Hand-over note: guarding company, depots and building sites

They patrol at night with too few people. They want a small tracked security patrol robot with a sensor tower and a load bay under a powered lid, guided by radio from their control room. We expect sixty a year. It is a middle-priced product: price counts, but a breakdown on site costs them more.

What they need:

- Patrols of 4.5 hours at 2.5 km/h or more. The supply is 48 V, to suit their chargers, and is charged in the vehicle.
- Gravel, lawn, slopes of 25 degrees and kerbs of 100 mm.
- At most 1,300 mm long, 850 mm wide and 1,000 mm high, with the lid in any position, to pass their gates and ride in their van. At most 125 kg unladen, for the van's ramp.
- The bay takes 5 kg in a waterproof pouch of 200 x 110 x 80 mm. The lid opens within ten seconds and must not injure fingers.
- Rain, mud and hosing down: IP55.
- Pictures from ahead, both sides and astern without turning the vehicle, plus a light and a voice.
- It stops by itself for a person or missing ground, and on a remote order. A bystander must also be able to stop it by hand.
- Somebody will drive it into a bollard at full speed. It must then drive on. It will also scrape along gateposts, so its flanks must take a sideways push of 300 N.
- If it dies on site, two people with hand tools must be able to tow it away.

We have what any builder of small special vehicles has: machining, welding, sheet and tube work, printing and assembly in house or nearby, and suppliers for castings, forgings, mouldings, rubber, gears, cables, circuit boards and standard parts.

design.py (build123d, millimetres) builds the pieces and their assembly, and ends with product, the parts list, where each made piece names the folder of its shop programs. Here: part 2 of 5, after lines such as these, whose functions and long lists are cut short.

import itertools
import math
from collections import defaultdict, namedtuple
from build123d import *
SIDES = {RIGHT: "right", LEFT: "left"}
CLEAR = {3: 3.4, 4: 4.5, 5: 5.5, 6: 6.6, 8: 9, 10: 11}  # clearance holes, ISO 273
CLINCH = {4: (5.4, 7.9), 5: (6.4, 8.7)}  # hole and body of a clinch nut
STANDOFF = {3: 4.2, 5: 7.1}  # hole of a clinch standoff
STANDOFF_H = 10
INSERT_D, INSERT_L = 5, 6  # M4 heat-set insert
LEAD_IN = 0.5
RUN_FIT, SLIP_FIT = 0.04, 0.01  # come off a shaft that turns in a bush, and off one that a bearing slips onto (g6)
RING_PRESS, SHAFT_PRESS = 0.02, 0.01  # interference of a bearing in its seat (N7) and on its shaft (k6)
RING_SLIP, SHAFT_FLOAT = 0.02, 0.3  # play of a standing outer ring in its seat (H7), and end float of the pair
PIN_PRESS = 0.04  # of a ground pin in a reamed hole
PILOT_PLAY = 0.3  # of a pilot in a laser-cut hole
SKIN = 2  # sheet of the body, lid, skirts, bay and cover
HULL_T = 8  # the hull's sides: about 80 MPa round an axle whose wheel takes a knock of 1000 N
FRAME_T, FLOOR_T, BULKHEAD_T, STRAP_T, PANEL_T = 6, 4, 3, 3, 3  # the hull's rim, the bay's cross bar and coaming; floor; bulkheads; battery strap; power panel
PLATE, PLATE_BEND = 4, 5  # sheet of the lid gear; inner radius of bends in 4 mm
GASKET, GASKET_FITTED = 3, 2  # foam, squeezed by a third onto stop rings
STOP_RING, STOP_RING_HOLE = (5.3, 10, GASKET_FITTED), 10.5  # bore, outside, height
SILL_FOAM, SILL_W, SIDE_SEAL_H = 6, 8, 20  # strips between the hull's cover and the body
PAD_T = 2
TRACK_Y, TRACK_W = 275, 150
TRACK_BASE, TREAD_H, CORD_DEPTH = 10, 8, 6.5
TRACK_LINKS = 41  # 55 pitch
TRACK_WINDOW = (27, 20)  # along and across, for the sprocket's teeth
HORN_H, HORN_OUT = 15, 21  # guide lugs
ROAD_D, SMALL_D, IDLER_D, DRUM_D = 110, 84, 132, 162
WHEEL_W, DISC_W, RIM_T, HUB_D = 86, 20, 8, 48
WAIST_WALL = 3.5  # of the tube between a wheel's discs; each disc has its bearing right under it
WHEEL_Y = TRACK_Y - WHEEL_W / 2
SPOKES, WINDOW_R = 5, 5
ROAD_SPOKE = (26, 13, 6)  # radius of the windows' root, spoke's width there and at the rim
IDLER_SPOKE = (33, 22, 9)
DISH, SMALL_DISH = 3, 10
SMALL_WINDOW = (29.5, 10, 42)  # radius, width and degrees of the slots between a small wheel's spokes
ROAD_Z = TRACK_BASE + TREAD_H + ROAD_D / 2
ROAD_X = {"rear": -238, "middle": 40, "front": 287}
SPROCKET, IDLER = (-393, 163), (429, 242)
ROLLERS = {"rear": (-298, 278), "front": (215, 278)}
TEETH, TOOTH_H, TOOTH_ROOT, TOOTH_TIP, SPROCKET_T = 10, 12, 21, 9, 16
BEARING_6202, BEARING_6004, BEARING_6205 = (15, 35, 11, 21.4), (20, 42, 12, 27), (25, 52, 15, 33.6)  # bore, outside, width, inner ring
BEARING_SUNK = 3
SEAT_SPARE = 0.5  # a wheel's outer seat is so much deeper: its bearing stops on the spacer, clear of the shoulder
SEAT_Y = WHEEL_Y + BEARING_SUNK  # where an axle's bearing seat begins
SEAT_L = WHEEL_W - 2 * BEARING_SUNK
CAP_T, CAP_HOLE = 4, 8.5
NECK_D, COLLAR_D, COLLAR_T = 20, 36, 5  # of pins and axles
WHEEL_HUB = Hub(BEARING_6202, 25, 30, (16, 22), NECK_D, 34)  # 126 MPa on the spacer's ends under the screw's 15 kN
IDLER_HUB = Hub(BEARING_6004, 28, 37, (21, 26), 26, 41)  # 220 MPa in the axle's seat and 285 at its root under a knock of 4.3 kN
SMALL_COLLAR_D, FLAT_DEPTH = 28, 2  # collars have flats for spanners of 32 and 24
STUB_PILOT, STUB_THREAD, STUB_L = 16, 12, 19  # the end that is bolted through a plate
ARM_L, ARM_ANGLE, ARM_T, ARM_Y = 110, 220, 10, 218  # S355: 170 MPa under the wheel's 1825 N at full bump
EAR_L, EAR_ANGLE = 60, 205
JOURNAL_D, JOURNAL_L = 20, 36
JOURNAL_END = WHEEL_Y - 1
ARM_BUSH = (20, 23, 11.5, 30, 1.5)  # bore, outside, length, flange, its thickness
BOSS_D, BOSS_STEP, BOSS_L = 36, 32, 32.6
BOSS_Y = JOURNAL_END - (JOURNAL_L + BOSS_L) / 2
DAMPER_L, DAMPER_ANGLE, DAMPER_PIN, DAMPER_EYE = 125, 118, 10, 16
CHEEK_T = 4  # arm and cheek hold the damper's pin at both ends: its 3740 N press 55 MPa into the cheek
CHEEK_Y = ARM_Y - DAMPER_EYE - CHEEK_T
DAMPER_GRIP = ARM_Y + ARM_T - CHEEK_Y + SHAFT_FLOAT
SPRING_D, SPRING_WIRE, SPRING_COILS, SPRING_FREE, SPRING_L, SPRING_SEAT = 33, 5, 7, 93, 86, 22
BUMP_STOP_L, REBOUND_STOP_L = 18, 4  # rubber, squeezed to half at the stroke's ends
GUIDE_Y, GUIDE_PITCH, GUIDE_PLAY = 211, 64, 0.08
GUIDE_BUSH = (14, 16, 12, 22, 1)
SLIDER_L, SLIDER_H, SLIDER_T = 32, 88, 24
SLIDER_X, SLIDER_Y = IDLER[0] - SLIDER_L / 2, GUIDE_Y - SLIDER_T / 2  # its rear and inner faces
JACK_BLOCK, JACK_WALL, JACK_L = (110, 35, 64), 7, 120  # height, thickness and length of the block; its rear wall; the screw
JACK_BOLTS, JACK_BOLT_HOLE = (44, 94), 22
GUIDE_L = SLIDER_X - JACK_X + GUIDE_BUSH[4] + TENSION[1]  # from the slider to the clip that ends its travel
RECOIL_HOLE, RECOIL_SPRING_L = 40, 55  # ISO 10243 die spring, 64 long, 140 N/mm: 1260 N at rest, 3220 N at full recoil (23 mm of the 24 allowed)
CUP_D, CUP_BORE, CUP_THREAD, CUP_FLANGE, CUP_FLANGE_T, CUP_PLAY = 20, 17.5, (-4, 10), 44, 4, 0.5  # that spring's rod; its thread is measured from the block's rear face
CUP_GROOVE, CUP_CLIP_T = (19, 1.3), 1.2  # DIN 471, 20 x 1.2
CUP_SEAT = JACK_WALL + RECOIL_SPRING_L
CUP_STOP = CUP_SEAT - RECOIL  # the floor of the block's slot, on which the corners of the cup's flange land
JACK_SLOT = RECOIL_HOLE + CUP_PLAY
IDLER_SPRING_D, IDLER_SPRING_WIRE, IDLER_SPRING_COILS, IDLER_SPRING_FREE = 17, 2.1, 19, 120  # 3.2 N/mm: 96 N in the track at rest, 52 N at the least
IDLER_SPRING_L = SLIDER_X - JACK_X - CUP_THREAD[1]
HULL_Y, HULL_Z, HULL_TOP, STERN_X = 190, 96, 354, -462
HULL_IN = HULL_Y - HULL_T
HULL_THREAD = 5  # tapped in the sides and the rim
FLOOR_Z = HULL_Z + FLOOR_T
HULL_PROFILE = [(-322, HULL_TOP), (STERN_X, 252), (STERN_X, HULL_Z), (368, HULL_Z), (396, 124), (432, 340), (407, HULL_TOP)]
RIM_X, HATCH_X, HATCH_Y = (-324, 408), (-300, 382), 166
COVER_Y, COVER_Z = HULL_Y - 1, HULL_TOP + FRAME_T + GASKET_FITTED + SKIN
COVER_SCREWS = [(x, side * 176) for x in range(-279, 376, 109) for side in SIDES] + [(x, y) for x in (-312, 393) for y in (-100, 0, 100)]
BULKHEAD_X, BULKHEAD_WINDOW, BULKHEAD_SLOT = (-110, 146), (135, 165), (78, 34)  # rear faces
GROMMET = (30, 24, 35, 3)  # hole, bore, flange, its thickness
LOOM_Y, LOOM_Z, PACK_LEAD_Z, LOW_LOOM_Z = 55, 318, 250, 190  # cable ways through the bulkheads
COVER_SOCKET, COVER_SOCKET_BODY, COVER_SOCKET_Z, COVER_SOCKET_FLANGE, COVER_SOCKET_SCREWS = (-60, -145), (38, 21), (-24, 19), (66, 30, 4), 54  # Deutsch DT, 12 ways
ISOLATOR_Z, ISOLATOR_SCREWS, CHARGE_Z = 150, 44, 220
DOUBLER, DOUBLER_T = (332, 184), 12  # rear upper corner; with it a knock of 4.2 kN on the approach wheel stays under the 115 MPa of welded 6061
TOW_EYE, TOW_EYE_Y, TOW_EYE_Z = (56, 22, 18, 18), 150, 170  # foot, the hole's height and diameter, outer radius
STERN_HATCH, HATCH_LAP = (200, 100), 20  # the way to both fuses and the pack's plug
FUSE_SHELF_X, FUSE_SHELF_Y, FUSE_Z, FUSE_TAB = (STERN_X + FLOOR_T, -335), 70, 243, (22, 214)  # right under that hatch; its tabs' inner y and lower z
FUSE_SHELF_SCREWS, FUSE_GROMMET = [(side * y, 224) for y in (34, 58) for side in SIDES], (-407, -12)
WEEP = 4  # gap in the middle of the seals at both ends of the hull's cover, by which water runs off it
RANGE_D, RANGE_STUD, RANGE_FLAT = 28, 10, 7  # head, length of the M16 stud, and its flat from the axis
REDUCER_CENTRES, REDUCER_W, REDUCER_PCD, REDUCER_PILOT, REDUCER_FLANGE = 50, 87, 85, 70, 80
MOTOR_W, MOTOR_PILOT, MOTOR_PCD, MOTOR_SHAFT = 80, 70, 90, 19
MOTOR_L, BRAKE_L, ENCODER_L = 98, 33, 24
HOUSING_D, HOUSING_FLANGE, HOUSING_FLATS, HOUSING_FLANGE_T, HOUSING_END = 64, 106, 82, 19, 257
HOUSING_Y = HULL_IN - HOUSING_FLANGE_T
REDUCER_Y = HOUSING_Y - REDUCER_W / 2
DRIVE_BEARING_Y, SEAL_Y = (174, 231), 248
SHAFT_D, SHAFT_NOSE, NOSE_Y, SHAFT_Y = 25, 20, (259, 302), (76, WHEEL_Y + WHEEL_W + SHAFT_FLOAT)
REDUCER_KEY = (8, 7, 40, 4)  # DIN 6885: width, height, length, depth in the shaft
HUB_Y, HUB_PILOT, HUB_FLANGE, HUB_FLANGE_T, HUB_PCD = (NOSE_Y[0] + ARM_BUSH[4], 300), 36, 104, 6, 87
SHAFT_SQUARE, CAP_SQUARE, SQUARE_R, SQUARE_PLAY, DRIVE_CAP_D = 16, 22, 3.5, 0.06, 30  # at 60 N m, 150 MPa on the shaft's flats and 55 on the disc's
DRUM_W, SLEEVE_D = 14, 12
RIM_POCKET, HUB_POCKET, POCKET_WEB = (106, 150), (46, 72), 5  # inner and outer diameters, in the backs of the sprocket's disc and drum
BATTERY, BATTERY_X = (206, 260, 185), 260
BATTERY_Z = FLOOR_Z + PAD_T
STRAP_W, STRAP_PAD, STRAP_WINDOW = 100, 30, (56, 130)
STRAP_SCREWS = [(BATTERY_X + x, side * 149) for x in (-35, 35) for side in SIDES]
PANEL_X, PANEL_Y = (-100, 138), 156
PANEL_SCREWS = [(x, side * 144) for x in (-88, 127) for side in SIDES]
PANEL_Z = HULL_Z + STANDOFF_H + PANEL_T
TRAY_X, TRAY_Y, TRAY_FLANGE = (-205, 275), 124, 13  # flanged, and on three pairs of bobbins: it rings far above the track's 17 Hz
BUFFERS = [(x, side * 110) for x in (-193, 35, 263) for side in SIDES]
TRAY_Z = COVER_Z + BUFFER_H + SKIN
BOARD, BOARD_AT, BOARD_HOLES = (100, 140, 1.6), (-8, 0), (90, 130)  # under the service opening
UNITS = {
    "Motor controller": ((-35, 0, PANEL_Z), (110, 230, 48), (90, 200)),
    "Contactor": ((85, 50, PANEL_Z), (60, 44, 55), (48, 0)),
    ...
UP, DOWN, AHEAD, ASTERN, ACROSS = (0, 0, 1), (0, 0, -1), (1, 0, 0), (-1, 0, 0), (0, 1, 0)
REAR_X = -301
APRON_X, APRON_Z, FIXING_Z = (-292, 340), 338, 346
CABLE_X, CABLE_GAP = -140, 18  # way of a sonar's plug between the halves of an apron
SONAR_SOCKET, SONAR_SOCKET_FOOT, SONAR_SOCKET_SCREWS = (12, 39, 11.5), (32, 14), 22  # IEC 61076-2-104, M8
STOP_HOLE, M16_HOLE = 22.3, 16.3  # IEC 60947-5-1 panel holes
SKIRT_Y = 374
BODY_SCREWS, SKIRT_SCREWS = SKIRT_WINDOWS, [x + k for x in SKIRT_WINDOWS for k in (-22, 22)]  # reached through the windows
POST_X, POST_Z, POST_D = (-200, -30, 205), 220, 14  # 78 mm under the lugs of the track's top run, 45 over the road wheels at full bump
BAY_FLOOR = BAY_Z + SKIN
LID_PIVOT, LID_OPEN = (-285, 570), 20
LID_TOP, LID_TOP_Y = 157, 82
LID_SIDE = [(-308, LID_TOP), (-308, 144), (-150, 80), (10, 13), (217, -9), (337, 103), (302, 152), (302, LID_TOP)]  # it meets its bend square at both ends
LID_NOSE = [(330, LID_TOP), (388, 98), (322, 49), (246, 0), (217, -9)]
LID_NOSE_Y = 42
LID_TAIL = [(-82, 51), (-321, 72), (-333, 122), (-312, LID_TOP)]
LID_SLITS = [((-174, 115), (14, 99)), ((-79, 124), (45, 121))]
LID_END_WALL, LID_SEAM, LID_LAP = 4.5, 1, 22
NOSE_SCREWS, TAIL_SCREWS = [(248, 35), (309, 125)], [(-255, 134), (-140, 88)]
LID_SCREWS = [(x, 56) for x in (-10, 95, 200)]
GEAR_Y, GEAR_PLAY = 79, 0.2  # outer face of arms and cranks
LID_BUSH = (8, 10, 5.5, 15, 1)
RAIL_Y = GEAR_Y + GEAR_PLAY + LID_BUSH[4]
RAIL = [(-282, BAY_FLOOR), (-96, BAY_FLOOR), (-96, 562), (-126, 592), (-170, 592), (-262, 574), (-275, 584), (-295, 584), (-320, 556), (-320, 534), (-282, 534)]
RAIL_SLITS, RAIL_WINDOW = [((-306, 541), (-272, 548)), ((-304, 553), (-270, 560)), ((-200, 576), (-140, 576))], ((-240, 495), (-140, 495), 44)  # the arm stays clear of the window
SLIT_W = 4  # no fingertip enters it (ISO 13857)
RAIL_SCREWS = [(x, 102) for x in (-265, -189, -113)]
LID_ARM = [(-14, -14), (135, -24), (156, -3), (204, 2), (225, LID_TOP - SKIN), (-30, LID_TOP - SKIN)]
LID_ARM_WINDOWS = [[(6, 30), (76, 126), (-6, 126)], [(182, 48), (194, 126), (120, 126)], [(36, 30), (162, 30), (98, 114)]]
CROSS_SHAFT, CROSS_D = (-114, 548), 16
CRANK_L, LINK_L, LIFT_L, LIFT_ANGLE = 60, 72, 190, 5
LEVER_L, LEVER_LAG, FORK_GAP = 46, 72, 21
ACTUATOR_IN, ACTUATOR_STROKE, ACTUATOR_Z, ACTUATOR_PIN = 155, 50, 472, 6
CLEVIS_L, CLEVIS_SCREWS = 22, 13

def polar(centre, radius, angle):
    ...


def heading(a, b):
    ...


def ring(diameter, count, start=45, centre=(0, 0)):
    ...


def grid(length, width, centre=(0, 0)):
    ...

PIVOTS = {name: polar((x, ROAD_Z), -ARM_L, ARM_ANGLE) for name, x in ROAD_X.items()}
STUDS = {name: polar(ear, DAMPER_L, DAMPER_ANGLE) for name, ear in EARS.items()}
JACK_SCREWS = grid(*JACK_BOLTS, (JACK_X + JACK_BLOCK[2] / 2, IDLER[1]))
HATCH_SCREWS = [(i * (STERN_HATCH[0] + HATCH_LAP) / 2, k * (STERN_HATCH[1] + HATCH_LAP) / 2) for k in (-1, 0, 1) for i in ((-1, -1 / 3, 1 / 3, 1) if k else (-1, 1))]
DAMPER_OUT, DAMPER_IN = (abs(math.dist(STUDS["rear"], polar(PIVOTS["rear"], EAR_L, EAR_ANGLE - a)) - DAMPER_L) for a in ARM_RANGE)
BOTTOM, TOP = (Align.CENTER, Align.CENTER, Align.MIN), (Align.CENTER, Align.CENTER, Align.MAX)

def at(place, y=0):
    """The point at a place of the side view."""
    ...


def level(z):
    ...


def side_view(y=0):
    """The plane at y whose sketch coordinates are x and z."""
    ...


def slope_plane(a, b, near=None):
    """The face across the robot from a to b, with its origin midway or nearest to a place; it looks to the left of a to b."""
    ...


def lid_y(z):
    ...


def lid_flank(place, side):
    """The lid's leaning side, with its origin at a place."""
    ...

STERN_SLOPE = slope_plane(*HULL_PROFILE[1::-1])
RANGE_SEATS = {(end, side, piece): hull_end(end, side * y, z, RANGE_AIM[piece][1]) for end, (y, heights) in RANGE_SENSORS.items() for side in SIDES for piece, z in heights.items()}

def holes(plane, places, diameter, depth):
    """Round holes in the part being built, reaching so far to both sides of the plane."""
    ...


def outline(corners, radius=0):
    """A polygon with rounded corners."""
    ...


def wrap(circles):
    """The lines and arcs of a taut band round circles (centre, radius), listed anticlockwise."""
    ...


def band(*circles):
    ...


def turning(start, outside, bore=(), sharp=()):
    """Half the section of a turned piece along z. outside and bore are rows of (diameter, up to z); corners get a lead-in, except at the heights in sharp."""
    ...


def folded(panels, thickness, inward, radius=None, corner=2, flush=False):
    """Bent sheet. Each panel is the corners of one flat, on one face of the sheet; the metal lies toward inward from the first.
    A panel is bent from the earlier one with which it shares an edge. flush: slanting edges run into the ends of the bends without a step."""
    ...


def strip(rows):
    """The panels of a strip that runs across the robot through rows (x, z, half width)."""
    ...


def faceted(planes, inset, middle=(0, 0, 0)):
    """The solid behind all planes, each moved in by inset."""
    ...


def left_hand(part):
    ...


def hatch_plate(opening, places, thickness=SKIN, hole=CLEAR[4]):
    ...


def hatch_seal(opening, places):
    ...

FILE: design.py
def make_lid_shell():
    top = strip([(*LID_SIDE[0], LID_TOP_Y), (*LID_SIDE[-1], LID_TOP_Y)])
    with BuildPart() as shell:
        add(folded(top + [[at(p, side * lid_y(p[1])) for p in LID_SIDE] for side in SIDES], SKIN, DOWN))
        for side in SIDES:
            flank = lid_flank((0, 0), side)
            on_flank = lambda p: tuple(flank.to_local_coords(lid_flank(p, side).origin))[:2]
            with BuildSketch(flank):
                for a, b in LID_SLITS:
                    SlotCenterPoint((Vector(on_flank(a)) + Vector(on_flank(b))) / 2, on_flank(b), SLIT_W)
            extrude(amount=-SKIN, mode=Mode.SUBTRACT)
            holes(flank, [on_flank(p) for p in NOSE_SCREWS + TAIL_SCREWS], CLEAR[4], SKIN)
            holes(level(LID_TOP), [(x, side * y) for x, y in LID_SCREWS], CLEAR[4], SKIN)
    return shell.part


def lid_end(facets, reach, screws):
    """A hollow end of the lid between two x: flush with the shell, with a lap under the shell's edge and bosses for inserts."""
    flanks = [lid_flank((0, LID_TOP), side) for side in SIDES]
    planes = [level(LID_TOP), *flanks, *(Plane(face.origin, z_dir=face.z_dir + Vector(UP)).offset(-1.5) for face in flanks), *facets]
    shell = [(LID_SIDE[0][0], 2 * LID_TOP), *LID_SIDE[1:], (LID_SIDE[-1][0], 2 * LID_TOP)]
    with BuildPart() as end:
        for inset, margin in ((0, LID_SEAM), (SKIN + 0.05, -LID_LAP)):
            with BuildPart():
                add(faceted(planes, inset))
                with BuildSketch(side_view()):
                    add(outline(shell))
                    offset(amount=margin, kind=Kind.INTERSECTION)
                extrude(amount=200, both=True, mode=Mode.SUBTRACT)
        add(faceted(planes, LID_END_WALL), mode=Mode.SUBTRACT)
        split(bisect_by=Plane.YZ.offset(reach[0]))
        split(bisect_by=Plane.YZ.offset(reach[1]), keep=Keep.BOTTOM)
        for seat in [lid_flank(p, side).offset(-SKIN - 0.05) for p in screws for side in SIDES]:
            with BuildSketch(seat.offset(-1)):
                Circle(INSERT_D + 1)
            extrude(amount=-INSERT_L - 1)
            holes(seat, [(0, 0)], INSERT_D, INSERT_L + 2)
    return end.part


def make_lid_nose():
    facets = [slope_plane(a, b) for a, b in zip(LID_NOSE, LID_NOSE[1:])]
    for side in SIDES:  # two cheeks a side run from the seam to the tip
        low, middle, high = (lid_flank((x + 3, z), side).origin for x, z in (*LID_SIDE[-4:-2], LID_SIDE[-1]))
        tip = at(LID_NOSE[1], side * LID_NOSE_Y)
        facets += [Plane(tip, z_dir=(b - tip).cross(a - tip) * side) for a, b in ((middle, low), (high, middle))]
    with BuildPart() as nose:
        add(lid_end(facets, (LID_NOSE[-1][0] + 8, LID_NOSE[1][0] + 1), NOSE_SCREWS))
        with Locations(at(LID_NOSE[-1])):
            Box(76, 2 * GEAR_Y + 30, 50, mode=Mode.SUBTRACT)  # way for the cranks and links
    return nose.part


def make_lid_tail():
    return lid_end([slope_plane(a, b) for a, b in zip(LID_TAIL, LID_TAIL[1:])], (LID_TAIL[2][0] - 1, LID_TAIL[0][0] - 10), TAIL_SCREWS)


def make_right_lid_rail():
    (x0, z), (x1, _) = RAIL[:2]
    foot = [(x0, -RAIL_Y, z), (x1, -RAIL_Y, z), (x1, -109.5, z), (x0, -109.5, z)]
    with BuildPart() as rail:
        add(folded([[at(p, -RAIL_Y) for p in RAIL], foot], PLATE, (0, -1, 0), radius=PLATE_BEND, corner=4))
        with BuildSketch(side_view(-RAIL_Y)):
            for a, b, width in [*((*ends, SLIT_W) for ends in RAIL_SLITS), RAIL_WINDOW]:
                add(band((a, width / 2), (b, width / 2)))
        extrude(amount=PLATE, mode=Mode.SUBTRACT)
        holes(side_view(-RAIL_Y), [LID_PIVOT, CROSS_SHAFT], LID_BUSH[1], PLATE)
        holes(level(z), [(x, -y) for x, y in RAIL_SCREWS], 6, PLATE)  # wide, to set the gear's end play
    return rail.part


def make_left_lid_rail():
    return left_hand(make_right_lid_rail())


def make_right_lid_arm():
    (x1, z), (x0, _) = LID_ARM[-2:]
    flange = [(x0, -GEAR_Y, z), (x1, -GEAR_Y, z), (x1, -45, z), (x0, -45, z)]
    with BuildPart() as arm:
        add(folded([[at(p, -GEAR_Y) for p in LID_ARM], flange], PLATE, ACROSS, radius=PLATE_BEND, corner=8))
        with BuildSketch(side_view(-GEAR_Y)):
            for window in LID_ARM_WINDOWS:
                add(outline(window, 6))
        extrude(amount=-PLATE, mode=Mode.SUBTRACT)
        holes(side_view(-GEAR_Y), [(0, 0), polar((0, 0), LIFT_L, LIFT_ANGLE)], LID_BUSH[0], PLATE)
        holes(level(z), [(x, -y) for x, y in LID_SCREWS], CLINCH[4][0], PLATE)
    return arm.part


def make_left_lid_arm():
    return left_hand(make_right_lid_arm())


def lever(length, radii, bores):
    with BuildPart() as bar:
        with BuildSketch():
            add(band(((0, 0), radii[0]), ((length, 0), radii[1])))
        extrude(amount=PLATE)
        holes(Plane.XY, [(0, 0)], bores[0], PLATE)
        holes(Plane.XY, [(length, 0)], bores[1], PLATE)
    return bar.part


def make_lid_crank():
    return lever(CRANK_L, (15, 16), (CROSS_D, LID_BUSH[0]))


def make_lid_lever():
    return lever(LEVER_L, (15, 9), (CROSS_D, ACTUATOR_PIN + 0.3))


def make_lid_link():
    return lever(LINK_L, (16, 12), (LID_BUSH[1], LID_BUSH[1]))


def make_cross_shaft():
    journal, end = LID_BUSH[0] - RUN_FIT, RAIL_Y + PLATE + 1.8
    with BuildPart() as shaft:
        revolve(turning(-end, [(journal, -GEAR_Y), (CROSS_D, GEAR_Y), (journal, end)]), Axis.Z)
    return shaft.part


E_CLIPS = {5: (11, 0.7), 6: (12, 0.7), 8: (16, 1), 10: (20, 1.2)}  # DIN 6799, by groove: outside, thickness
LINK_GRIP = PLATE + LID_BUSH[2] + 2 * GEAR_PLAY
FORK_GRIP = FORK_GAP + 2 * PLATE + GEAR_PLAY


def clip_end(diameter, groove, z):
    """Rows and sharp corners of a pin that ends in an E-clip's groove at z."""
    behind = z + E_CLIPS[groove][1] + 0.05
    return [(diameter, z), (groove, behind), (diameter, z + 3)], (z, behind)


def make_link_pin():
    rows, sharp = clip_end(LID_BUSH[0] - RUN_FIT, 6, LINK_GRIP)
    with BuildPart() as pin:
        revolve(turning(-2, [(12, 0), *rows], sharp=sharp), Axis.Z)
    return pin.part


def make_actuator_pin():
    rows, sharp = clip_end(ACTUATOR_PIN, 5, FORK_GRIP / 2)
    with BuildPart() as pin:
        revolve(turning(0, rows, sharp=(0, *sharp)), Axis.Z)
        mirror(about=Plane.XY)
    return pin.part


CLEVIS_H, CLEVIS_BASE = ACTUATOR_Z - BAY_FLOOR + 9, 11


def make_actuator_clevis():
    with BuildPart() as clevis:
        Box(CLEVIS_L, FORK_GAP + 2 * PLATE, CLEVIS_H, align=BOTTOM)
        with Locations((0, 0, CLEVIS_BASE)):
            Box(CLEVIS_L, FORK_GAP, CLEVIS_H, align=BOTTOM, mode=Mode.SUBTRACT)
        holes(side_view(), [(0, ACTUATOR_Z - BAY_FLOOR)], ACTUATOR_PIN + 0.2, FORK_GAP)
        holes(Plane.XY, grid(0, CLEVIS_SCREWS), 6, CLEVIS_BASE)
    return clevis.part


# ---------------------------------------------------------------- hull


def plate(x, half_width, thickness, radius=8):
    with BuildPart() as blank:
        with BuildSketch():
            with Locations((sum(x) / 2, 0)):
                RectangleRounded(x[1] - x[0], 2 * half_width, radius)
        extrude(amount=thickness)
    return blank.part


HULL_TAPS = [(x, FIXING_Z) for x in sorted((*BODY_SCREWS, *SKIRT_SCREWS))]


def make_hull_side():
    with BuildPart() as side:
        with BuildSketch() as profile:
            add(outline(HULL_PROFILE))
            fillet([v for v in profile.vertices() if v.Y < HULL_TOP - 1], PLATE_BEND + FLOOR_T)
        extrude(amount=HULL_T)
        holes(Plane.XY, [SPROCKET], HOUSING_D + PILOT_PLAY, HULL_T)
        holes(Plane.XY, ring(REDUCER_PCD, 4, centre=SPROCKET), CLEAR[8], HULL_T)
        holes(Plane.XY, [*PIVOTS.values(), *STUDS.values(), *ROLLERS.values()], STUB_PILOT + PILOT_PLAY, HULL_T)
        holes(Plane.XY, JACK_SCREWS, CLEAR[8], HULL_T)
        holes(Plane.XY, [(x, POST_Z) for x in POST_X], CLEAR[6], HULL_T)
        holes(Plane.XY, HULL_TAPS, HULL_THREAD, HULL_T)
    return side.part


def flatted(diameter, flat):
    """A circle with a flat, which aims a sensor."""
    with BuildSketch() as shape:
        Circle(diameter / 2)
        with Locations((flat, 0)):
            Rectangle(diameter, diameter, align=(Align.MIN, Align.CENTER), mode=Mode.SUBTRACT)
    return shape.sketch


def make_hull_floor():
    stern = Plane.YZ.offset(STERN_X)
    with BuildPart() as floor:
        add(folded(strip([(*p, HULL_IN) for p in HULL_PROFILE]), FLOOR_T, DOWN, radius=PLATE_BEND, corner=0))
        holes(level(HULL_Z), PANEL_SCREWS + STRAP_SCREWS, STANDOFF[5], FLOOR_T)
        holes(stern, [(0, ISOLATOR_Z)], 22.4, FLOOR_T)
        holes(stern, grid(ISOLATOR_SCREWS, 0, (0, ISOLATOR_Z)), CLEAR[5], FLOOR_T)
        holes(stern, [(0, CHARGE_Z)], 20.4, FLOOR_T)  # GX20 socket
        holes(stern, FUSE_SHELF_SCREWS, CLEAR[4], FLOOR_T)
        with BuildSketch(*RANGE_SEATS.values()):
            add(flatted(M16_HOLE, RANGE_FLAT + PILOT_PLAY / 2))
        extrude(amount=-FLOOR_T, mode=Mode.SUBTRACT)
        with BuildSketch(STERN_SLOPE):
            RectangleRounded(*STERN_HATCH, 8)
        extrude(amount=-FLOOR_T, mode=Mode.SUBTRACT)
        holes(STERN_SLOPE, HATCH_SCREWS, CLINCH[4][0], FLOOR_T)
    return floor.part


def make_stern_hatch():
    return hatch_plate(STERN_HATCH, HATCH_SCREWS)


def make_stern_seal():
    return hatch_seal(STERN_HATCH, HATCH_SCREWS)


def make_fuse_shelf():
    """Its two tabs are screwed to the stern, beside the charging socket."""
    (x0, x1), y, (inner, low) = FUSE_SHELF_X, FUSE_SHELF_Y, FUSE_TAB
    tabs = [[(x0, side * inner, FUSE_Z), (x0, side * y, FUSE_Z), (x0, side * y, low), (x0, side * inner, low)] for side in SIDES]
    with BuildPart() as shelf:
        add(folded([*strip([(x0, FUSE_Z, y), (x1, FUSE_Z, y)]), *tabs], PANEL_T, DOWN, corner=4))
        holes(level(FUSE_Z), unit_screws(FUSE_Z), CLEAR[4], PANEL_T)
        holes(level(FUSE_Z), [FUSE_GROMMET], GROMMET[0], PANEL_T)
        holes(Plane.YZ.offset(x0), FUSE_SHELF_SCREWS, CLINCH[4][0], PANEL_T)
    return shelf.part


def make_bow_doubler():
    """It fills the bow's corner behind the approach wheel's axle."""
    with BuildPart() as doubler:
        with BuildSketch() as corner:
            add(outline(HULL_PROFILE))
            offset(amount=-FLOOR_T, kind=Kind.INTERSECTION)
            with Locations(DOUBLER):
                Rectangle(200, 200, align=(Align.MIN, Align.MAX), mode=Mode.INTERSECT)
            fillet(corner.vertices(), PLATE_BEND + 1)
        extrude(amount=DOUBLER_T)
        holes(Plane.XY, [PIVOTS["front"]], STUB_PILOT + PILOT_PLAY, DOUBLER_T)
    return doubler.part


def make_tow_eye():
    """For a shackle or hook: to tow, winch or lash the robot, or to hoist it under a spreader."""
    foot, height, hole, radius = TOW_EYE
    with BuildPart() as eye:
        with BuildSketch() as lug:
            add(outline([(0, -foot / 2), (height + radius, -radius), (height + radius, radius), (0, foot / 2)]))
            fillet(lug.vertices().group_by(Axis.X)[-1], radius)
        extrude(amount=HULL_T)
        holes(Plane.XY, [(height, 0)], hole, HULL_T)
    return eye.part


def make_bulkhead():
    windows = [(side * (HULL_IN - 20 - BULKHEAD_WINDOW[0] / 2), FLOOR_Z + 20 + BULKHEAD_WINDOW[1] / 2) for side in SIDES]
    with BuildPart() as bulkhead:
        with BuildSketch():
            add(outline([(-HULL_IN, FLOOR_Z), (HULL_IN, FLOOR_Z), (HULL_IN, HULL_TOP), (-HULL_IN, HULL_TOP)], 8))
            with Locations(*windows):
                RectangleRounded(*BULKHEAD_WINDOW, 16, mode=Mode.SUBTRACT)  # also for the key on the motors' screws
            with Locations(*[(side * (HULL_IN - 20 - BULKHEAD_SLOT[0] / 2), LOOM_Z) for side in SIDES]):
                SlotOverall(*BULKHEAD_SLOT, mode=Mode.SUBTRACT)
        extrude(amount=BULKHEAD_T)
        holes(Plane.XY, [(-LOOM_Y, LOOM_Z), (LOOM_Y, LOOM_Z), (0, PACK_LEAD_Z), (0, LOW_LOOM_Z)], GROMMET[0], BULKHEAD_T)
    return bulkhead.part


def hatch_frame(thickness, hole):
    with BuildPart() as frame:
        add(plate(RIM_X, COVER_Y, thickness))
        add(plate(HATCH_X, HATCH_Y, thickness), mode=Mode.SUBTRACT)
        holes(Plane.XY, COVER_SCREWS, hole, thickness)
    return frame.part


def make_hull_rim():
    return hatch_frame(FRAME_T, HULL_THREAD)


def make_hull_gasket():
    return hatch_frame(GASKET, STOP_RING_HOLE)


SONAR_SOCKET_HOLES = grid(SONAR_SOCKET_SCREWS, 0, (0, SONAR_SOCKET_FOOT[1] / 2 - SONAR_SOCKET[1]))
SILL_SCREWS = [(CABLE_X + x, side * (COVER_Y + y)) for x, y in SONAR_SOCKET_HOLES for side in SIDES]


def make_hull_cover():
    with BuildPart() as cover:
        add(plate(RIM_X, COVER_Y, SKIN))
        holes(Plane.XY, COVER_SCREWS, CLEAR[5], SKIN)
        holes(Plane.XY, BUFFERS + SILL_SCREWS, CLEAR[4], SKIN)
        holes(Plane.XY, grid(COVER_SOCKET_SCREWS, 0, COVER_SOCKET), CLINCH[4][0], SKIN)
        with BuildSketch():
            with Locations(COVER_SOCKET):
                RectangleRounded(*(size + 1 for size in COVER_SOCKET_BODY), 3)
        extrude(amount=SKIN, mode=Mode.SUBTRACT)
    return cover.part


SIDE_SEAL_X = (REAR_X + SKIN, RIM_X[1] - 1 - SILL_W)


def make_side_seal():
    """A lip against the track's spray: it stands on the cover's edge, and the body's leaning side bends its top in by 1.8."""
    with BuildPart() as seal:
        with Locations((sum(SIDE_SEAL_X) / 2, COVER_Z + SIDE_SEAL_H / 2)):
            Box(SIDE_SEAL_X[1] - SIDE_SEAL_X[0], SIDE_SEAL_H, SILL_FOAM, align=BOTTOM)
        with Locations((CABLE_X, COVER_Z)):
            Box(SONAR_SOCKET[0] - 0.5, 2 * SONAR_SOCKET[2] - 0.5, SILL_FOAM, align=BOTTOM, mode=Mode.SUBTRACT)  # tight on the sonar's socket
    return seal.part


END_SEAL_L = COVER_Y - 2 - WEEP / 2


def make_end_seal():
    """Half the seal across an end of the cover. The body's rear wall presses one pair in by 2, its nose the other's upper edge."""
    return plate((-SILL_W / 2, SILL_W / 2), END_SEAL_L / 2, SILL_FOAM, 1)


def unit_screws(z):
    """Where the screws of the units that stand at this height go through their plate."""
    return [p for place, _, pitch in UNITS.values() if place[2] == z for p in grid(*pitch, place)]


def make_power_panel():
    with BuildPart() as panel:
        add(plate(PANEL_X, PANEL_Y, PANEL_T))
        holes(Plane.XY, PANEL_SCREWS, CLEAR[5], PANEL_T)
        holes(Plane.XY, unit_screws(PANEL_Z), CLEAR[4], PANEL_T)
    return panel.part


def make_electronics_tray():
    x0, x1 = TRAY_X
    top = [(x0, -TRAY_Y, SKIN), (x1, -TRAY_Y, SKIN), (x1, TRAY_Y, SKIN), (x0, TRAY_Y, SKIN)]
    flanges = [[(x0, y, SKIN), (x1, y, SKIN), (x1, y, SKIN - TRAY_FLANGE), (x0, y, SKIN - TRAY_FLANGE)] for y in (-TRAY_Y, TRAY_Y)]
    with BuildPart() as tray:
        add(folded([top, *flanges], SKIN, DOWN))
        holes(Plane.XY, BUFFERS + unit_screws(TRAY_Z), CLEAR[4], SKIN)
        holes(Plane.XY, grid(*BOARD_HOLES, BOARD_AT), STANDOFF[3], SKIN)
    return tray.part


def make_interface_board():
    with BuildPart() as board:
        Box(*BOARD, align=BOTTOM)
        holes(Plane.XY, grid(*BOARD_HOLES), 3.2, BOARD[2])
    return board.part


def make_battery_strap():
    top, foot = BATTERY_Z + BATTERY[2] + GASKET_FITTED, HULL_Z + STANDOFF_H
    x, y, reach, tongue = STRAP_W / 2, BATTERY[1] / 2 + 1, BATTERY[0] / 2 + 1, 25
    half = [(x, -y), (x, -tongue - 12), (x + 12, -tongue), (reach, -tongue), (reach, tongue), (x + 12, tongue), (x, tongue + 12), (x, y)]
    panels = [[(k * u, k * v, top) for k in (1, -1) for u, v in half]]
    for k in (1, -1):
        panels += [[(k * reach, -tongue, top), (k * reach, tongue, top), (k * reach, tongue, top - 25), (k * reach, -tongue, top - 25)],
                   [(-x, k * y, top), (x, k * y, top), (x, k * y, foot), (-x, k * y, foot)],
                   [(-x, k * y, foot), (x, k * y, foot), (x, k * (y + 29), foot), (-x, k * (y + 29), foot)]]
    with BuildPart() as strap:
        add(folded(panels, STRAP_T, UP, corner=5))
        with BuildSketch(level(top), *[Plane((0, side * y, (top + foot) / 2), x_dir=AHEAD, z_dir=(0, side, 0)) for side in SIDES]):
            RectangleRounded(*STRAP_WINDOW, 12)
        extrude(amount=STRAP_T, mode=Mode.SUBTRACT)
        holes(level(foot), [(u - BATTERY_X, v) for u, v in STRAP_SCREWS], CLEAR[5], STRAP_T)
    return strap.part


def make_battery_pad():
    return plate((-STRAP_W / 2, STRAP_W / 2), BATTERY[1] / 2 - 8, PAD_T)


def make_strap_pad():
    return plate((-STRAP_W / 2, STRAP_W / 2), STRAP_PAD / 2, GASKET)


# ---------------------------------------------------------------- wheels and suspension


def wheel_blank(diameter, hub):
    """Two discs on one hub, with a bearing seat in each end; the track's guide lugs run between them."""
    _, seat, width, _ = hub.bearing
    seat, floor = seat - RING_PRESS, BEARING_SUNK + width
    bore = [(seat, floor), (hub.shoulder, floor + 2), (hub.bore, WHEEL_W - floor - 2), (hub.shoulder, WHEEL_W - floor - SEAT_SPARE), (seat, WHEEL_W)]
    with BuildPart() as blank:
        revolve(turning(0, [(diameter, DISC_W), (hub.bore + 2 * WAIST_WALL, WHEEL_W - DISC_W), (diameter, WHEEL_W)], bore, sharp=(DISC_W, WHEEL_W - DISC_W)), Axis.Z)
    return blank.part


def wheel_window(diameter, spoke):
    """The window between two tapered spokes, about the x axis."""
    root, wide, slim = spoke
    rim = diameter / 2 - RIM_T
    with BuildSketch() as window:
        Circle(rim)
        Circle(root, mode=Mode.SUBTRACT)
        flank = [Vector(root + (rim - root) * k, (wide + (slim - wide) * k) / 2).rotate(Axis.Z, -180 / SPOKES) for k in (-0.3, 2)]
        Polygon(*[(p.X, p.Y) for p in flank], *[(p.X, -p.Y) for p in flank[::-1]], align=None, mode=Mode.INTERSECT)
        fillet([v for v in window.vertices() if abs(v.Y) > 1], WINDOW_R)
    return window.sketch


def wheel(diameter, dish, window, hub=WHEEL_HUB):
    with BuildPart() as part:
        add(wheel_blank(diameter, hub))
        with BuildSketch(level(0), level(WHEEL_W)):
            Circle(diameter / 2 - RIM_T + 1)
            Circle(HUB_D / 2, mode=Mode.SUBTRACT)
        extrude(amount=dish, both=True, mode=Mode.SUBTRACT)
        with BuildSketch():
            with PolarLocations(0, SPOKES):
                add(window)
        extrude(amount=WHEEL_W, mode=Mode.SUBTRACT)
    return part.part


def make_road_wheel():
    return wheel(ROAD_D, DISH, wheel_window(ROAD_D, ROAD_SPOKE))


def make_idler():
    return wheel(IDLER_D, DISH, wheel_window(IDLER_D, IDLER_SPOKE), IDLER_HUB)


def make_small_wheel():
    """Approach wheel and return roller."""
    radius, width, sweep = SMALL_WINDOW
    with BuildSketch() as window:
        SlotArc(Edge.make_three_point_arc(*(polar((0, 0), radius, k * sweep / 2) for k in (-1, 0, 1))), width)
    return wheel(SMALL_D, SMALL_DISH, window.sketch)


def bearing_spacer(hub):
    length, (bore, outside) = SEAT_L - 2 * hub.bearing[2], hub.spacer
    with BuildPart() as spacer:
        revolve(turning(0, [(outside, length)], [(bore, length)]), Axis.Z)
    return spacer.part


def make_wheel_spacer():
    return bearing_spacer(WHEEL_HUB)


def make_idler_spacer():
    return bearing_spacer(IDLER_HUB)


def end_cap(hub):
    with BuildPart() as cap:
        revolve(turning(0, [(hub.neck, 1), (hub.cap, CAP_T)], [(CAP_HOLE, CAP_T)], sharp=(1,)), Axis.Z)
    return cap.part


def make_axle_cap():
    return end_cap(WHEEL_HUB)


def make_idler_cap():
    return end_cap(IDLER_HUB)


def make_thrust_collar():
    length = SEAT_Y - JOURNAL_END
    with BuildPart() as collar:
        revolve(turning(0, [(ARM_BUSH[3], length - 1), (NECK_D, length)], [(BEARING_6202[0] + 0.1, length)], sharp=(length - 1,)), Axis.Z)
    return collar.part


STUB_RELIEF, STUB_RELIEF_D = 2.5, 9.5
TAP_HOLE = {6: 20, 8: 24, 12: 24}  # depth of the drilled holes in the ends of pins


def stub(face, wall):
    """Start, rows and sharp corner of the end that goes through a wall at z = face: M12 thread, relief and pilot."""
    back = face - wall
    return back - STUB_L, [(STUB_THREAD, back - STUB_RELIEF), (STUB_RELIEF_D, back + 0.5), (STUB_PILOT, face)], (back - STUB_RELIEF,)

def stud(face, wall, rows, tapped=True, sharp=()):
    """A pin along z that is bolted through a wall; z is its distance from the middle plane. The first row is its collar."""
    start, stub_rows, stub_sharp = stub(face, wall)
    collar, collar_end = rows[0]
    with BuildPart() as pin:
        revolve(turning(start, stub_rows + rows, sharp=(*stub_sharp, *sharp)), Axis.Z)
        with Locations(*[(0, side * collar / 2, face) for side in SIDES]):
            Box(collar, 2 * FLAT_DEPTH, collar_end - face, align=BOTTOM, mode=Mode.SUBTRACT)
        if tapped:
            holes(level(rows[-1][1]), [(0, 0)], 8, TAP_HOLE[8])
    return pin.part


WHEEL_SEAT = (BEARING_6202[0] - SLIP_FIT, SEAT_Y + SEAT_L - 0.5)
PIVOT_ROWS = [(COLLAR_D, HULL_Y + COLLAR_T), (JOURNAL_D - RUN_FIT, JOURNAL_END)]


def make_pivot_pin():
    return stud(HULL_Y, HULL_T, PIVOT_ROWS)


def make_front_pivot_pin():
    """It goes on as the approach wheel's axle."""
    return stud(HULL_Y, HULL_T + DOUBLER_T, [*PIVOT_ROWS, WHEEL_SEAT])


def make_roller_axle():
    return stud(HULL_Y, HULL_T, [PIVOT_ROWS[0], (NECK_D, SEAT_Y), WHEEL_SEAT])


def make_wheel_axle():
    return stud(ARM_Y + ARM_T, ARM_T, [(SMALL_COLLAR_D, JOURNAL_END), (NECK_D, SEAT_Y), WHEEL_SEAT])


STUD_COLLAR = (SMALL_COLLAR_D, HULL_Y + 3)


def make_damper_stud():
    rows, sharp = clip_end(DAMPER_PIN - RUN_FIT, 8, ARM_Y)
    return stud(HULL_Y, HULL_T, [STUD_COLLAR, (15, ARM_Y - DAMPER_EYE), *rows], tapped=False, sharp=sharp)


def make_damper_pin():
    rows, sharp = clip_end(DAMPER_PIN - RUN_FIT, 8, DAMPER_GRIP)
    with BuildPart() as pin:
        revolve(turning(-2, [(14, 0), *rows], sharp=sharp), Axis.Z)
    return pin.part


def make_idler_axle():
    end = WHEEL_SEAT[1]
    with BuildPart() as axle:
        revolve(turning(SLIDER_Y + 1, [(NECK_D + 0.06, SLIDER_Y + SLIDER_T), (IDLER_HUB.neck, SEAT_Y), (IDLER_HUB.bearing[0] - SLIP_FIT, end)]), Axis.Z)  # pressed into the slider
        holes(level(end), [(0, 0)], 8, TAP_HOLE[8])
    return axle.part


ARM_AXLE, ARM_EAR = polar((0, 0), ARM_L, ARM_ANGLE), polar((0, 0), EAR_L, EAR_ANGLE)


def make_swing_arm():
    with BuildPart() as arm:
        with BuildSketch():
            add(band(((0, 0), 25), (ARM_EAR, 14), (ARM_AXLE, 17)))
        extrude(amount=ARM_T)
        holes(Plane.XY, [(0, 0)], BOSS_STEP + PILOT_PLAY, ARM_T)
        holes(Plane.XY, [ARM_AXLE], STUB_PILOT + PILOT_PLAY, ARM_T)
        holes(Plane.XY, [ARM_EAR], DAMPER_PIN, ARM_T)
    return arm.part


def make_arm_cheek():
    """With the arm it makes a fork round the damper's eye."""
    with BuildPart() as cheek:
        with BuildSketch():
            add(band(((0, 0), 22), (ARM_EAR, 12)))
        extrude(amount=CHEEK_T)
        holes(Plane.XY, [(0, 0)], BOSS_STEP + PILOT_PLAY, CHEEK_T)
        holes(Plane.XY, [ARM_EAR], DAMPER_PIN, CHEEK_T)
    return cheek.part


def make_arm_boss():
    with BuildPart() as boss:
        revolve(turning(0, [(BOSS_STEP, CHEEK_Y + CHEEK_T - BOSS_Y), (BOSS_D, ARM_Y - BOSS_Y), (BOSS_STEP, BOSS_L)], [(ARM_BUSH[1], BOSS_L)]), Axis.Z)
    return boss.part


def make_suspension_spring():
    with BuildPart() as spring:
        Cylinder(SPRING_D / 2, SPRING_L, align=BOTTOM)
        holes(Plane.XY, [(0, 0)], SPRING_D - 2 * SPRING_WIRE, SPRING_L)
    return spring.part


def make_idler_slider():
    with BuildPart() as slider:
        add(plate((-SLIDER_L / 2, SLIDER_L / 2), SLIDER_H / 2, SLIDER_T, 3))
        holes(Plane.XY, [(0, 0)], NECK_D, SLIDER_T)
        holes(Plane.YZ, grid(GUIDE_PITCH, 0, (0, SLIDER_T / 2)), GUIDE_BUSH[0], SLIDER_L)
    return slider.part


def make_guide_rod():
    rows, sharp = clip_end(GUIDE_BUSH[0] - GUIDE_PLAY, 10, GUIDE_L)
    with BuildPart() as rod:
        revolve(turning(1 - SLIDER_L, [(GUIDE_BUSH[0] + PIN_PRESS, 0), *rows], sharp=(0, *sharp)), Axis.Z)  # pressed into the slider
    return rod.part


def make_idler_spring():
    return sleeve(IDLER_SPRING_D - 2 * IDLER_SPRING_WIRE, IDLER_SPRING_D, IDLER_SPRING_L)


def make_recoil_spring():
    return sleeve(CUP_D + 2 * CUP_PLAY, RECOIL_HOLE - 2 * CUP_PLAY, RECOIL_SPRING_L)


def cup_blank():
    groove, mouth = (-CUP_GROOVE[1], 0), CUP_SEAT + CUP_FLANGE_T
    with BuildPart() as blank:
        revolve(turning(CUP_THREAD[0], [(CUP_D, groove[0]), (CUP_GROOVE[0], groove[1]), (CUP_D, CUP_SEAT), (CUP_FLANGE, mouth)], [(0, CUP_THREAD[1]), (CUP_BORE, mouth)], sharp=groove), Axis.Z)
    return blank.part


def make_recoil_cup():
    """The jack screw's nut. The light spring lies in it and the recoil spring round it; its flats keep it from turning in the block."""
    with BuildPart() as cup:
        add(cup_blank())
        holes(Plane.XY, [(0, 0)], 12, CUP_THREAD[1])
        extrude(square(RECOIL_HOLE), amount=CUP_SEAT + CUP_FLANGE_T, both=True, mode=Mode.INTERSECT)
    return cup.part


def make_jack_block():
    """About the jack screw, from its rear face: it guides the rods and the cup, and seats the recoil spring."""
    height, thickness, length = JACK_BLOCK
    with BuildPart() as block:
        with Locations((0, HULL_Y - GUIDE_Y)):
            Box(height, thickness, length, align=(Align.CENTER, Align.MIN, Align.MIN))
        with Locations((0, 0, CUP_STOP)):
            Box(JACK_SLOT, 2 * thickness, length, align=BOTTOM, mode=Mode.SUBTRACT)
        with Locations((0, 0, JACK_WALL)):
            Cylinder(RECOIL_HOLE / 2, length, align=BOTTOM, mode=Mode.SUBTRACT)
        holes(Plane.XY, grid(GUIDE_PITCH, 0), GUIDE_BUSH[1], length)
        holes(Plane.XY, [(0, 0)], CUP_D + CUP_PLAY, JACK_WALL)
        holes(side_view(HULL_Y - GUIDE_Y), grid(*JACK_BOLTS[::-1], (0, length / 2)), 8, JACK_BOLT_HOLE)
    return block.part


POST_L = SKIRT_Y - SKIN - HULL_Y


def make_skirt_post():
    with BuildPart() as post:
        Cylinder(POST_D / 2, POST_L, align=BOTTOM)
        for z in (0, POST_L):
            holes(level(z), [(0, 0)], 6, TAP_HOLE[6])
    return post.part


# ---------------------------------------------------------------- track drive

CIRCLIP_GROOVE = (55, 2.15)  # DIN 472, 52 x 2
SHAFT_SEAT = SHAFT_D + SHAFT_PRESS


def housing_blank():
    """The outer rings stand still under the load, so they slide in by hand, between the shoulder and the circlip."""
    inner, outer = DRIVE_BEARING_Y
    _, seat, width, _ = BEARING_6205
    seat, groove = seat + RING_SLIP, inner - CIRCLIP_GROOVE[1]
    with BuildPart() as blank:
        revolve(turning(HOUSING_Y, [(HOUSING_FLANGE, HULL_IN), (HOUSING_D, HOUSING_END)],
                        [(REDUCER_PILOT, HOUSING_Y + 3), (seat, groove), (CIRCLIP_GROOVE[0], inner), (seat, outer + width + SHAFT_FLOAT), (46, SEAL_Y - 0.5), (40, SEAL_Y + 7), (32, HOUSING_END)],
                        sharp=(groove, inner)), Axis.Z)
    return blank.part


def make_drive_housing():
    with BuildPart() as housing:
        add(housing_blank())
        extrude(square(HOUSING_FLATS), amount=HOUSING_END, mode=Mode.INTERSECT)
        holes(level(HOUSING_Y), ring(REDUCER_PCD, 4), CLEAR[8], HOUSING_FLANGE_T)
    return housing.part


def shaft_blank():
    inner, outer = DRIVE_BEARING_Y
    with BuildPart() as blank:
        revolve(turning(SHAFT_Y[0], [(SHAFT_D - RUN_FIT, inner - 4), (SHAFT_SEAT, inner + BEARING_6205[2]), (31, outer), (SHAFT_SEAT, NOSE_Y[0]), (SHAFT_NOSE - RUN_FIT, SHAFT_Y[1])],
                        sharp=(inner - 4,)), Axis.Z)
    return blank.part


KEYWAY_FLOOR = Plane((SHAFT_D / 2 - REDUCER_KEY[3], 0, REDUCER_Y), x_dir=UP, z_dir=AHEAD)


def square(across):
    with BuildSketch() as shape:
        RectangleRounded(across, across, SQUARE_R)
    return shape.sketch


def make_drive_shaft():
    width, height, length, _ = REDUCER_KEY
    with BuildPart() as shaft:
        add(shaft_blank())
        holes(level(SHAFT_Y[1]), [(0, 0)], 8, TAP_HOLE[8])
        with BuildSketch(KEYWAY_FLOOR):
            SlotOverall(length, width)
        extrude(amount=height, mode=Mode.SUBTRACT)
        with BuildSketch(level(NOSE_Y[1])):
            Circle(SHAFT_NOSE)
            add(square(SHAFT_SQUARE - SQUARE_PLAY), mode=Mode.SUBTRACT)
        extrude(amount=SHAFT_Y[1] - NOSE_Y[1], mode=Mode.SUBTRACT)
    return shaft.part


DRIVE_CAP_Y = (NOSE_Y[1] + SHAFT_FLOAT, SHAFT_Y[1] + CAP_T)


def drive_cap_blank():
    start, end = DRIVE_CAP_Y
    with BuildPart() as blank:
        revolve(turning(start, [(DRIVE_CAP_D, end)], [(CAP_HOLE, end)]), Axis.Z)
    return blank.part


def make_drive_cap():
    with BuildPart() as cap:
        add(drive_cap_blank())
        with BuildSketch(level(DRIVE_CAP_Y[0])):
            Circle(DRIVE_CAP_D)
            add(square(CAP_SQUARE - SQUARE_PLAY), mode=Mode.SUBTRACT)
            add(square(SHAFT_SQUARE))
        extrude(amount=SHAFT_Y[1] - DRIVE_CAP_Y[0], mode=Mode.SUBTRACT)
        chamfer(cap.edges().group_by(Axis.Z)[0], LEAD_IN)
    return cap.part


SPROCKET_Y = TRACK_Y - SPROCKET_T / 2
FLANGE_Y = SPROCKET_Y + SPROCKET_T
DISC_Y = FLANGE_Y + HUB_FLANGE_T


def hub_blank():
    pilot = HUB_PILOT - 0.1
    with BuildPart() as blank:
        revolve(turning(HUB_Y[0], [(pilot, FLANGE_Y), (HUB_FLANGE, DISC_Y), (pilot, HUB_Y[1])], [(ARM_BUSH[1], HUB_Y[1])]), Axis.Z)
    return blank.part


def make_sprocket_hub():
    with BuildPart() as hub:
        add(hub_blank())
        holes(level(FLANGE_Y), ring(HUB_PCD, 4), CLEAR[6], HUB_FLANGE_T)
    return hub.part


def make_sprocket():
    root = DRUM_D / 2
    with BuildPart() as sprocket:
        with BuildSketch() as teeth:
            Circle(root)
            with PolarLocations(root, TEETH):
                Polygon((-2, -TOOTH_ROOT / 2 - 1), (TOOTH_H, -TOOTH_TIP / 2), (TOOTH_H, TOOTH_TIP / 2), (-2, TOOTH_ROOT / 2 + 1), align=None)
            fillet([v for v in teeth.vertices() if Vector(v).length < root + 1], 5.5)
            fillet([v for v in teeth.vertices() if Vector(v).length > root + TOOTH_H], 3)
        extrude(amount=SPROCKET_T)
        holes(Plane.XY, [(0, 0)], HUB_PILOT, SPROCKET_T)
        holes(Plane.XY, ring(HUB_PCD, 4), SLEEVE_D, SPROCKET_T)
    return sprocket.part


def drum_blank():
    with BuildPart() as blank:
        revolve(turning(WHEEL_Y, [(DRUM_D, WHEEL_Y + DRUM_W), (HUB_FLANGE, SPROCKET_Y)], [(HOUSING_D + 6, HUB_Y[0]), (HUB_PILOT, SPROCKET_Y)]), Axis.Z)
    return blank.part


def ring_pocket(diameters, floor, depth):
    """A ring-shaped pocket in the part being built."""
    with BuildSketch(level(floor)) as pocket:
        Circle(diameters[1] / 2)
        Circle(diameters[0] / 2, mode=Mode.SUBTRACT)
    extrude(pocket.sketch, amount=-depth, mode=Mode.SUBTRACT)


def make_inner_drum():
    with BuildPart() as drum:
        add(drum_blank())
        ring_pocket(RIM_POCKET, WHEEL_Y + DRUM_W - POCKET_WEB, DRUM_W)
        holes(level(WHEEL_Y), ring(HUB_PCD, 4), SLEEVE_D, SPROCKET_Y - WHEEL_Y)
    return drum.part


def make_drive_sleeve():
    """It drives the sprocket, and keeps the screw's preload off the acetal."""
    with BuildPart() as tube:
        revolve(turning(WHEEL_Y, [(SLEEVE_D, FLANGE_Y)], [(CLEAR[6], FLANGE_Y)]), Axis.Z)
    return tube.part


def disc_blank():
    face = WHEEL_Y + WHEEL_W
    with BuildPart() as blank:
        revolve(turning(DISC_Y, [(HUB_FLANGE, face - DRUM_W), (DRUM_D, face)], [(HUB_PILOT, NOSE_Y[1]), (CAP_SQUARE - 2, face)], sharp=NOSE_Y[1:]), Axis.Z)
    return blank.part


def make_sprocket_disc():
    with BuildPart() as disc:
        add(disc_blank())
        holes(level(DISC_Y), ring(HUB_PCD, 4), 6, TAP_HOLE[6])
        with BuildSketch(level(DISC_Y)):
            add(square(CAP_SQUARE))
        extrude(amount=WHEEL_W, mode=Mode.SUBTRACT)
        for diameters in (RIM_POCKET, HUB_POCKET):
            ring_pocket(diameters, WHEEL_Y + WHEEL_W - POCKET_WEB, WHEEL_W)
    return disc.part


# ---------------------------------------------------------------- bought units

TRACK_WHEELS = [(SPROCKET, DRUM_D), ((ROAD_X["rear"], ROAD_Z), ROAD_D), ((ROAD_X["front"], ROAD_Z), ROAD_D), (PIVOTS["front"], SMALL_D), (IDLER, IDLER_D),
                (ROLLERS["front"], SMALL_D), (ROLLERS["rear"], SMALL_D)]


def make_track():
    circles = lambda depth: [(centre, d / 2 + depth) for centre, d in TRACK_WHEELS]
    cord = wrap(circles(CORD_DEPTH))
    pitch = sum(edge.length for edge in cord) / TRACK_LINKS
    first = math.radians(180 - heading(SPROCKET, tuple(cord[0] @ 0))) * (DRUM_D / 2 + CORD_DEPTH)  # a window lies on the tooth that points astern

    def stations(shift):
        """Places along the cord, with x the way it runs and y toward the wheels."""
        found = []
        for k in range(TRACK_LINKS):
            left, edges = (first + (k + shift) * pitch) % (pitch * TRACK_LINKS), list(cord)
            while left > edges[0].length:
                left -= edges.pop(0).length
            part = left / edges[0].length
            found.append(Location(edges[0] @ part, heading((0, 0), tuple(edges[0] % part))))
        return found

    crown, foot = CORD_DEPTH - TRACK_BASE - TREAD_H, CORD_DEPTH - TRACK_BASE + 2
    horn = [(-11, 0), (11, 0), (5, CORD_DEPTH + HORN_H), (-5, CORD_DEPTH + HORN_H)]
    with BuildPart() as track:
        for shift, start in ((0.5, 0), (0, 30)):  # a cross bar between the windows, a shoulder block beside them
            with BuildSketch(level(start)):
                with Locations(*stations(shift)):
                    Polygon((-6, crown), (6, crown), (9, foot), (-9, foot), align=None)
                add(band(*circles(TRACK_BASE)))
                add(band(*circles(TRACK_BASE + TREAD_H)), mode=Mode.INTERSECT)
                add(band(*circles(0)), mode=Mode.SUBTRACT)
            extrude(amount=TRACK_W / 2 - start)
        with BuildSketch(level(TRACK_WINDOW[1] / 2 + 1)):
            with Locations(*stations(0.5)):
                Polygon(*horn, align=None)
        extrude(amount=HORN_OUT - TRACK_WINDOW[1] / 2 - 1)
        with BuildSketch():
            with Locations(*stations(0)):
                Rectangle(TRACK_WINDOW[0], 2 * TRACK_BASE)
        extrude(amount=TRACK_WINDOW[1] / 2, mode=Mode.SUBTRACT)
        mirror(about=Plane.XY)
    return track.part


def worm_plane(x):
    """Across the worm's axis, in the reducer's coordinates: the output's axis is z and the motor lies toward +x."""
    return Plane((x, REDUCER_CENTRES, 0), x_dir=ACROSS, z_dir=AHEAD)


def make_reducer_housing():
    with BuildPart() as housing:
        with BuildSketch():
            RectangleRounded(120, 120, 8)
        extrude(amount=REDUCER_W / 2, both=True)
        Cylinder(REDUCER_PILOT / 2 - 0.03, REDUCER_W + 5)
        with BuildSketch(worm_plane(-60)):
            Circle(34)
        extrude(amount=60 + REDUCER_FLANGE)
        with BuildSketch(worm_plane(REDUCER_FLANGE)):
            RectangleRounded(MOTOR_W, MOTOR_W, 6)
        extrude(amount=-12)
        holes(Plane.XY, [(0, 0)], 84, 15)
        holes(Plane.XY, [(0, 0)], 40, REDUCER_W)
        holes(worm_plane(REDUCER_FLANGE), [(0, 0)], 20, REDUCER_FLANGE + 50)
        holes(worm_plane(REDUCER_FLANGE), [(0, 0)], 30, 42)
        holes(worm_plane(REDUCER_FLANGE), [(0, 0)], MOTOR_PILOT, 4)
        holes(worm_plane(REDUCER_FLANGE), ring(MOTOR_PCD, 4), 6, 12)
        for side in SIDES:
            holes(level(side * REDUCER_W / 2), ring(REDUCER_PCD, 4), 8, 15)
    return housing.part


def make_reducer_wheel():
    with BuildPart() as gear:
        Cylinder(40, 29.9)
        Cylinder(20 - RUN_FIT, REDUCER_W + 5)
        holes(Plane.XY, [(0, 0)], SHAFT_D, REDUCER_W)
        Box(SHAFT_D / 2 + 3.3, REDUCER_KEY[0], 2 * REDUCER_W, align=(Align.MIN, Align.CENTER, Align.CENTER), mode=Mode.SUBTRACT)
    return gear.part


def motor_shaft_end():
    with BuildSketch(worm_plane(REDUCER_FLANGE - 4)) as keyed:
        Circle(MOTOR_SHAFT / 2)
        Rectangle(MOTOR_SHAFT / 2 + 2.5, 6, align=(Align.MIN, Align.CENTER))
    return keyed.sketch


def make_reducer_worm():
    with BuildPart() as worm:
        for diameter, length in ((19, REDUCER_FLANGE + 45.9), (30 - 2 * RUN_FIT, 37.9)):
            with BuildSketch(worm_plane(REDUCER_FLANGE - 4)):
                Circle(diameter / 2)
            extrude(amount=-length)
        extrude(motor_shaft_end(), amount=-28, mode=Mode.SUBTRACT)
    return worm.part


def motor_case(start, length, bore, box):
    """One section of the motor's case, with its cable box on top."""
    with BuildPart() as case:
        with BuildSketch(worm_plane(REDUCER_FLANGE + start)) as section:
            Rectangle(MOTOR_W, MOTOR_W)
            with PolarLocations(MOTOR_PCD / 2 + 6, 4, 45):
                Circle(13, mode=Mode.SUBTRACT)
            fillet(section.vertices(), 2)
        extrude(amount=length)
        with Locations((REDUCER_FLANGE + box, REDUCER_CENTRES + MOTOR_W / 2, 0)):
            Box(20, 32, 26)
        holes(worm_plane(REDUCER_FLANGE + start + length / 2), [(0, 0)], bore, length / 2 - 8)
        holes(worm_plane(REDUCER_FLANGE), [(0, 0)], 20, MOTOR_L + BRAKE_L + ENCODER_L - 6)
    return case.part


MOTOR_BOXES = {"motor": 30, "brake": MOTOR_L + 14, "encoder": MOTOR_L + BRAKE_L + ENCODER_L / 2}


def make_motor_stator():
    with BuildPart() as stator:
        add(motor_case(0, MOTOR_L, 44, MOTOR_BOXES["motor"]))
        with BuildSketch(worm_plane(REDUCER_FLANGE)):
            RectangleRounded(MOTOR_W, MOTOR_W, 6)
        extrude(amount=8)
        with BuildSketch(worm_plane(REDUCER_FLANGE)):
            Circle(MOTOR_PILOT / 2 - 0.03)
        extrude(amount=-3)
        holes(worm_plane(REDUCER_FLANGE), [(0, 0)], 20, 10)
        holes(worm_plane(REDUCER_FLANGE), ring(MOTOR_PCD, 4), CLEAR[6], 8)
    return stator.part


def make_motor_brake():
    return motor_case(MOTOR_L, BRAKE_L, 58, MOTOR_BOXES["brake"])


def make_motor_encoder():
    return motor_case(MOTOR_L + BRAKE_L, ENCODER_L, 42, MOTOR_BOXES["encoder"])


def make_motor_rotor():
    with BuildPart() as rotor:  # shaft, magnets, brake disc, code disc
        for diameter, start, length in ((20 - 2 * RUN_FIT, -4, MOTOR_L + BRAKE_L + ENCODER_L - 3), (43, 8.1, MOTOR_L - 16.2), (56, MOTOR_L + 9, 6), (38, MOTOR_L + BRAKE_L + 11, 2)):
            with BuildSketch(worm_plane(REDUCER_FLANGE + start)):
                Circle(diameter / 2)
            extrude(amount=length)
        extrude(motor_shaft_end(), amount=-26)
    return rotor.part


def damper_eye():
    with BuildPart() as eye:
        Cylinder(10, DAMPER_EYE - 0.3, rotation=(90, 0, 0))
        Cylinder(SPRING_D / 2 - SPRING_WIRE - 0.3, 20, mode=Mode.INTERSECT)  # the spring goes on over it
        Cylinder(7, 16, align=BOTTOM)
        holes(side_view(), [(0, 0)], DAMPER_PIN, DAMPER_EYE)
    return eye.part


DAMPER_TUBE, PISTON = 68, (70, 76)  # the tube's end from its eye; the piston from the rod's eye


def make_damper_tube():
    seat = DAMPER_L - SPRING_SEAT - SPRING_L
    chamber = (DAMPER_L - PISTON[1] - DAMPER_IN - 0.05, DAMPER_L - PISTON[0] + DAMPER_OUT + REBOUND_STOP_L / 2)
    with BuildPart() as tube:
        add(damper_eye())
        revolve(turning(seat - 3, [(SPRING_D + 1, seat), (21, DAMPER_TUBE)], [(0, chamber[0]), (16, chamber[1]), (8, DAMPER_TUBE)], sharp=chamber), Axis.Z)
    return tube.part


def make_damper_rod():
    with BuildPart() as rod:
        add(damper_eye())
        revolve(turning(15, [(14, SPRING_SEAT - 3), (7.9, PISTON[0]), (15.9, PISTON[1])]), Axis.Z)
    return rod.part


def make_spring_retainer():
    """It slides in under the rod's neck while the spring is held down; its spigot then sits in the spring."""
    with BuildPart() as retainer:
        revolve(turning(SPRING_SEAT - 3, [(SPRING_D + 1, SPRING_SEAT), (22.6, SPRING_SEAT + 2)], [(8, SPRING_SEAT + 2)]), Axis.Z)
        Box(SPRING_D, 8, 4 * SPRING_SEAT, align=(Align.MIN, Align.CENTER, Align.CENTER), mode=Mode.SUBTRACT)
    return retainer.part


def make_bump_stop():
    """It cushions the last 9 mm of the stroke, 16 mm at the wheel."""
    start = SPRING_SEAT + 2
    with BuildPart() as stop:
        revolve(turning(start, [(17, start + BUMP_STOP_L)], [(7.9, start + BUMP_STOP_L)]), Axis.Z)
    return stop.part


def make_rebound_stop():
    """It lies on the piston, and meets the rod's guide."""
    with BuildPart() as stop:
        revolve(turning(PISTON[0] - REBOUND_STOP_L, [(12.5, PISTON[0])], [(7.9, PISTON[0])]), Axis.Z)
    return stop.part


ACTUATOR_ROD, ACTUATOR_OFFSET, ACTUATOR_GEAR = 20, 38, (14, 44)
ACTUATOR_GLAND = (-ACTUATOR_OFFSET, 28, sum(ACTUATOR_GEAR) / 2)
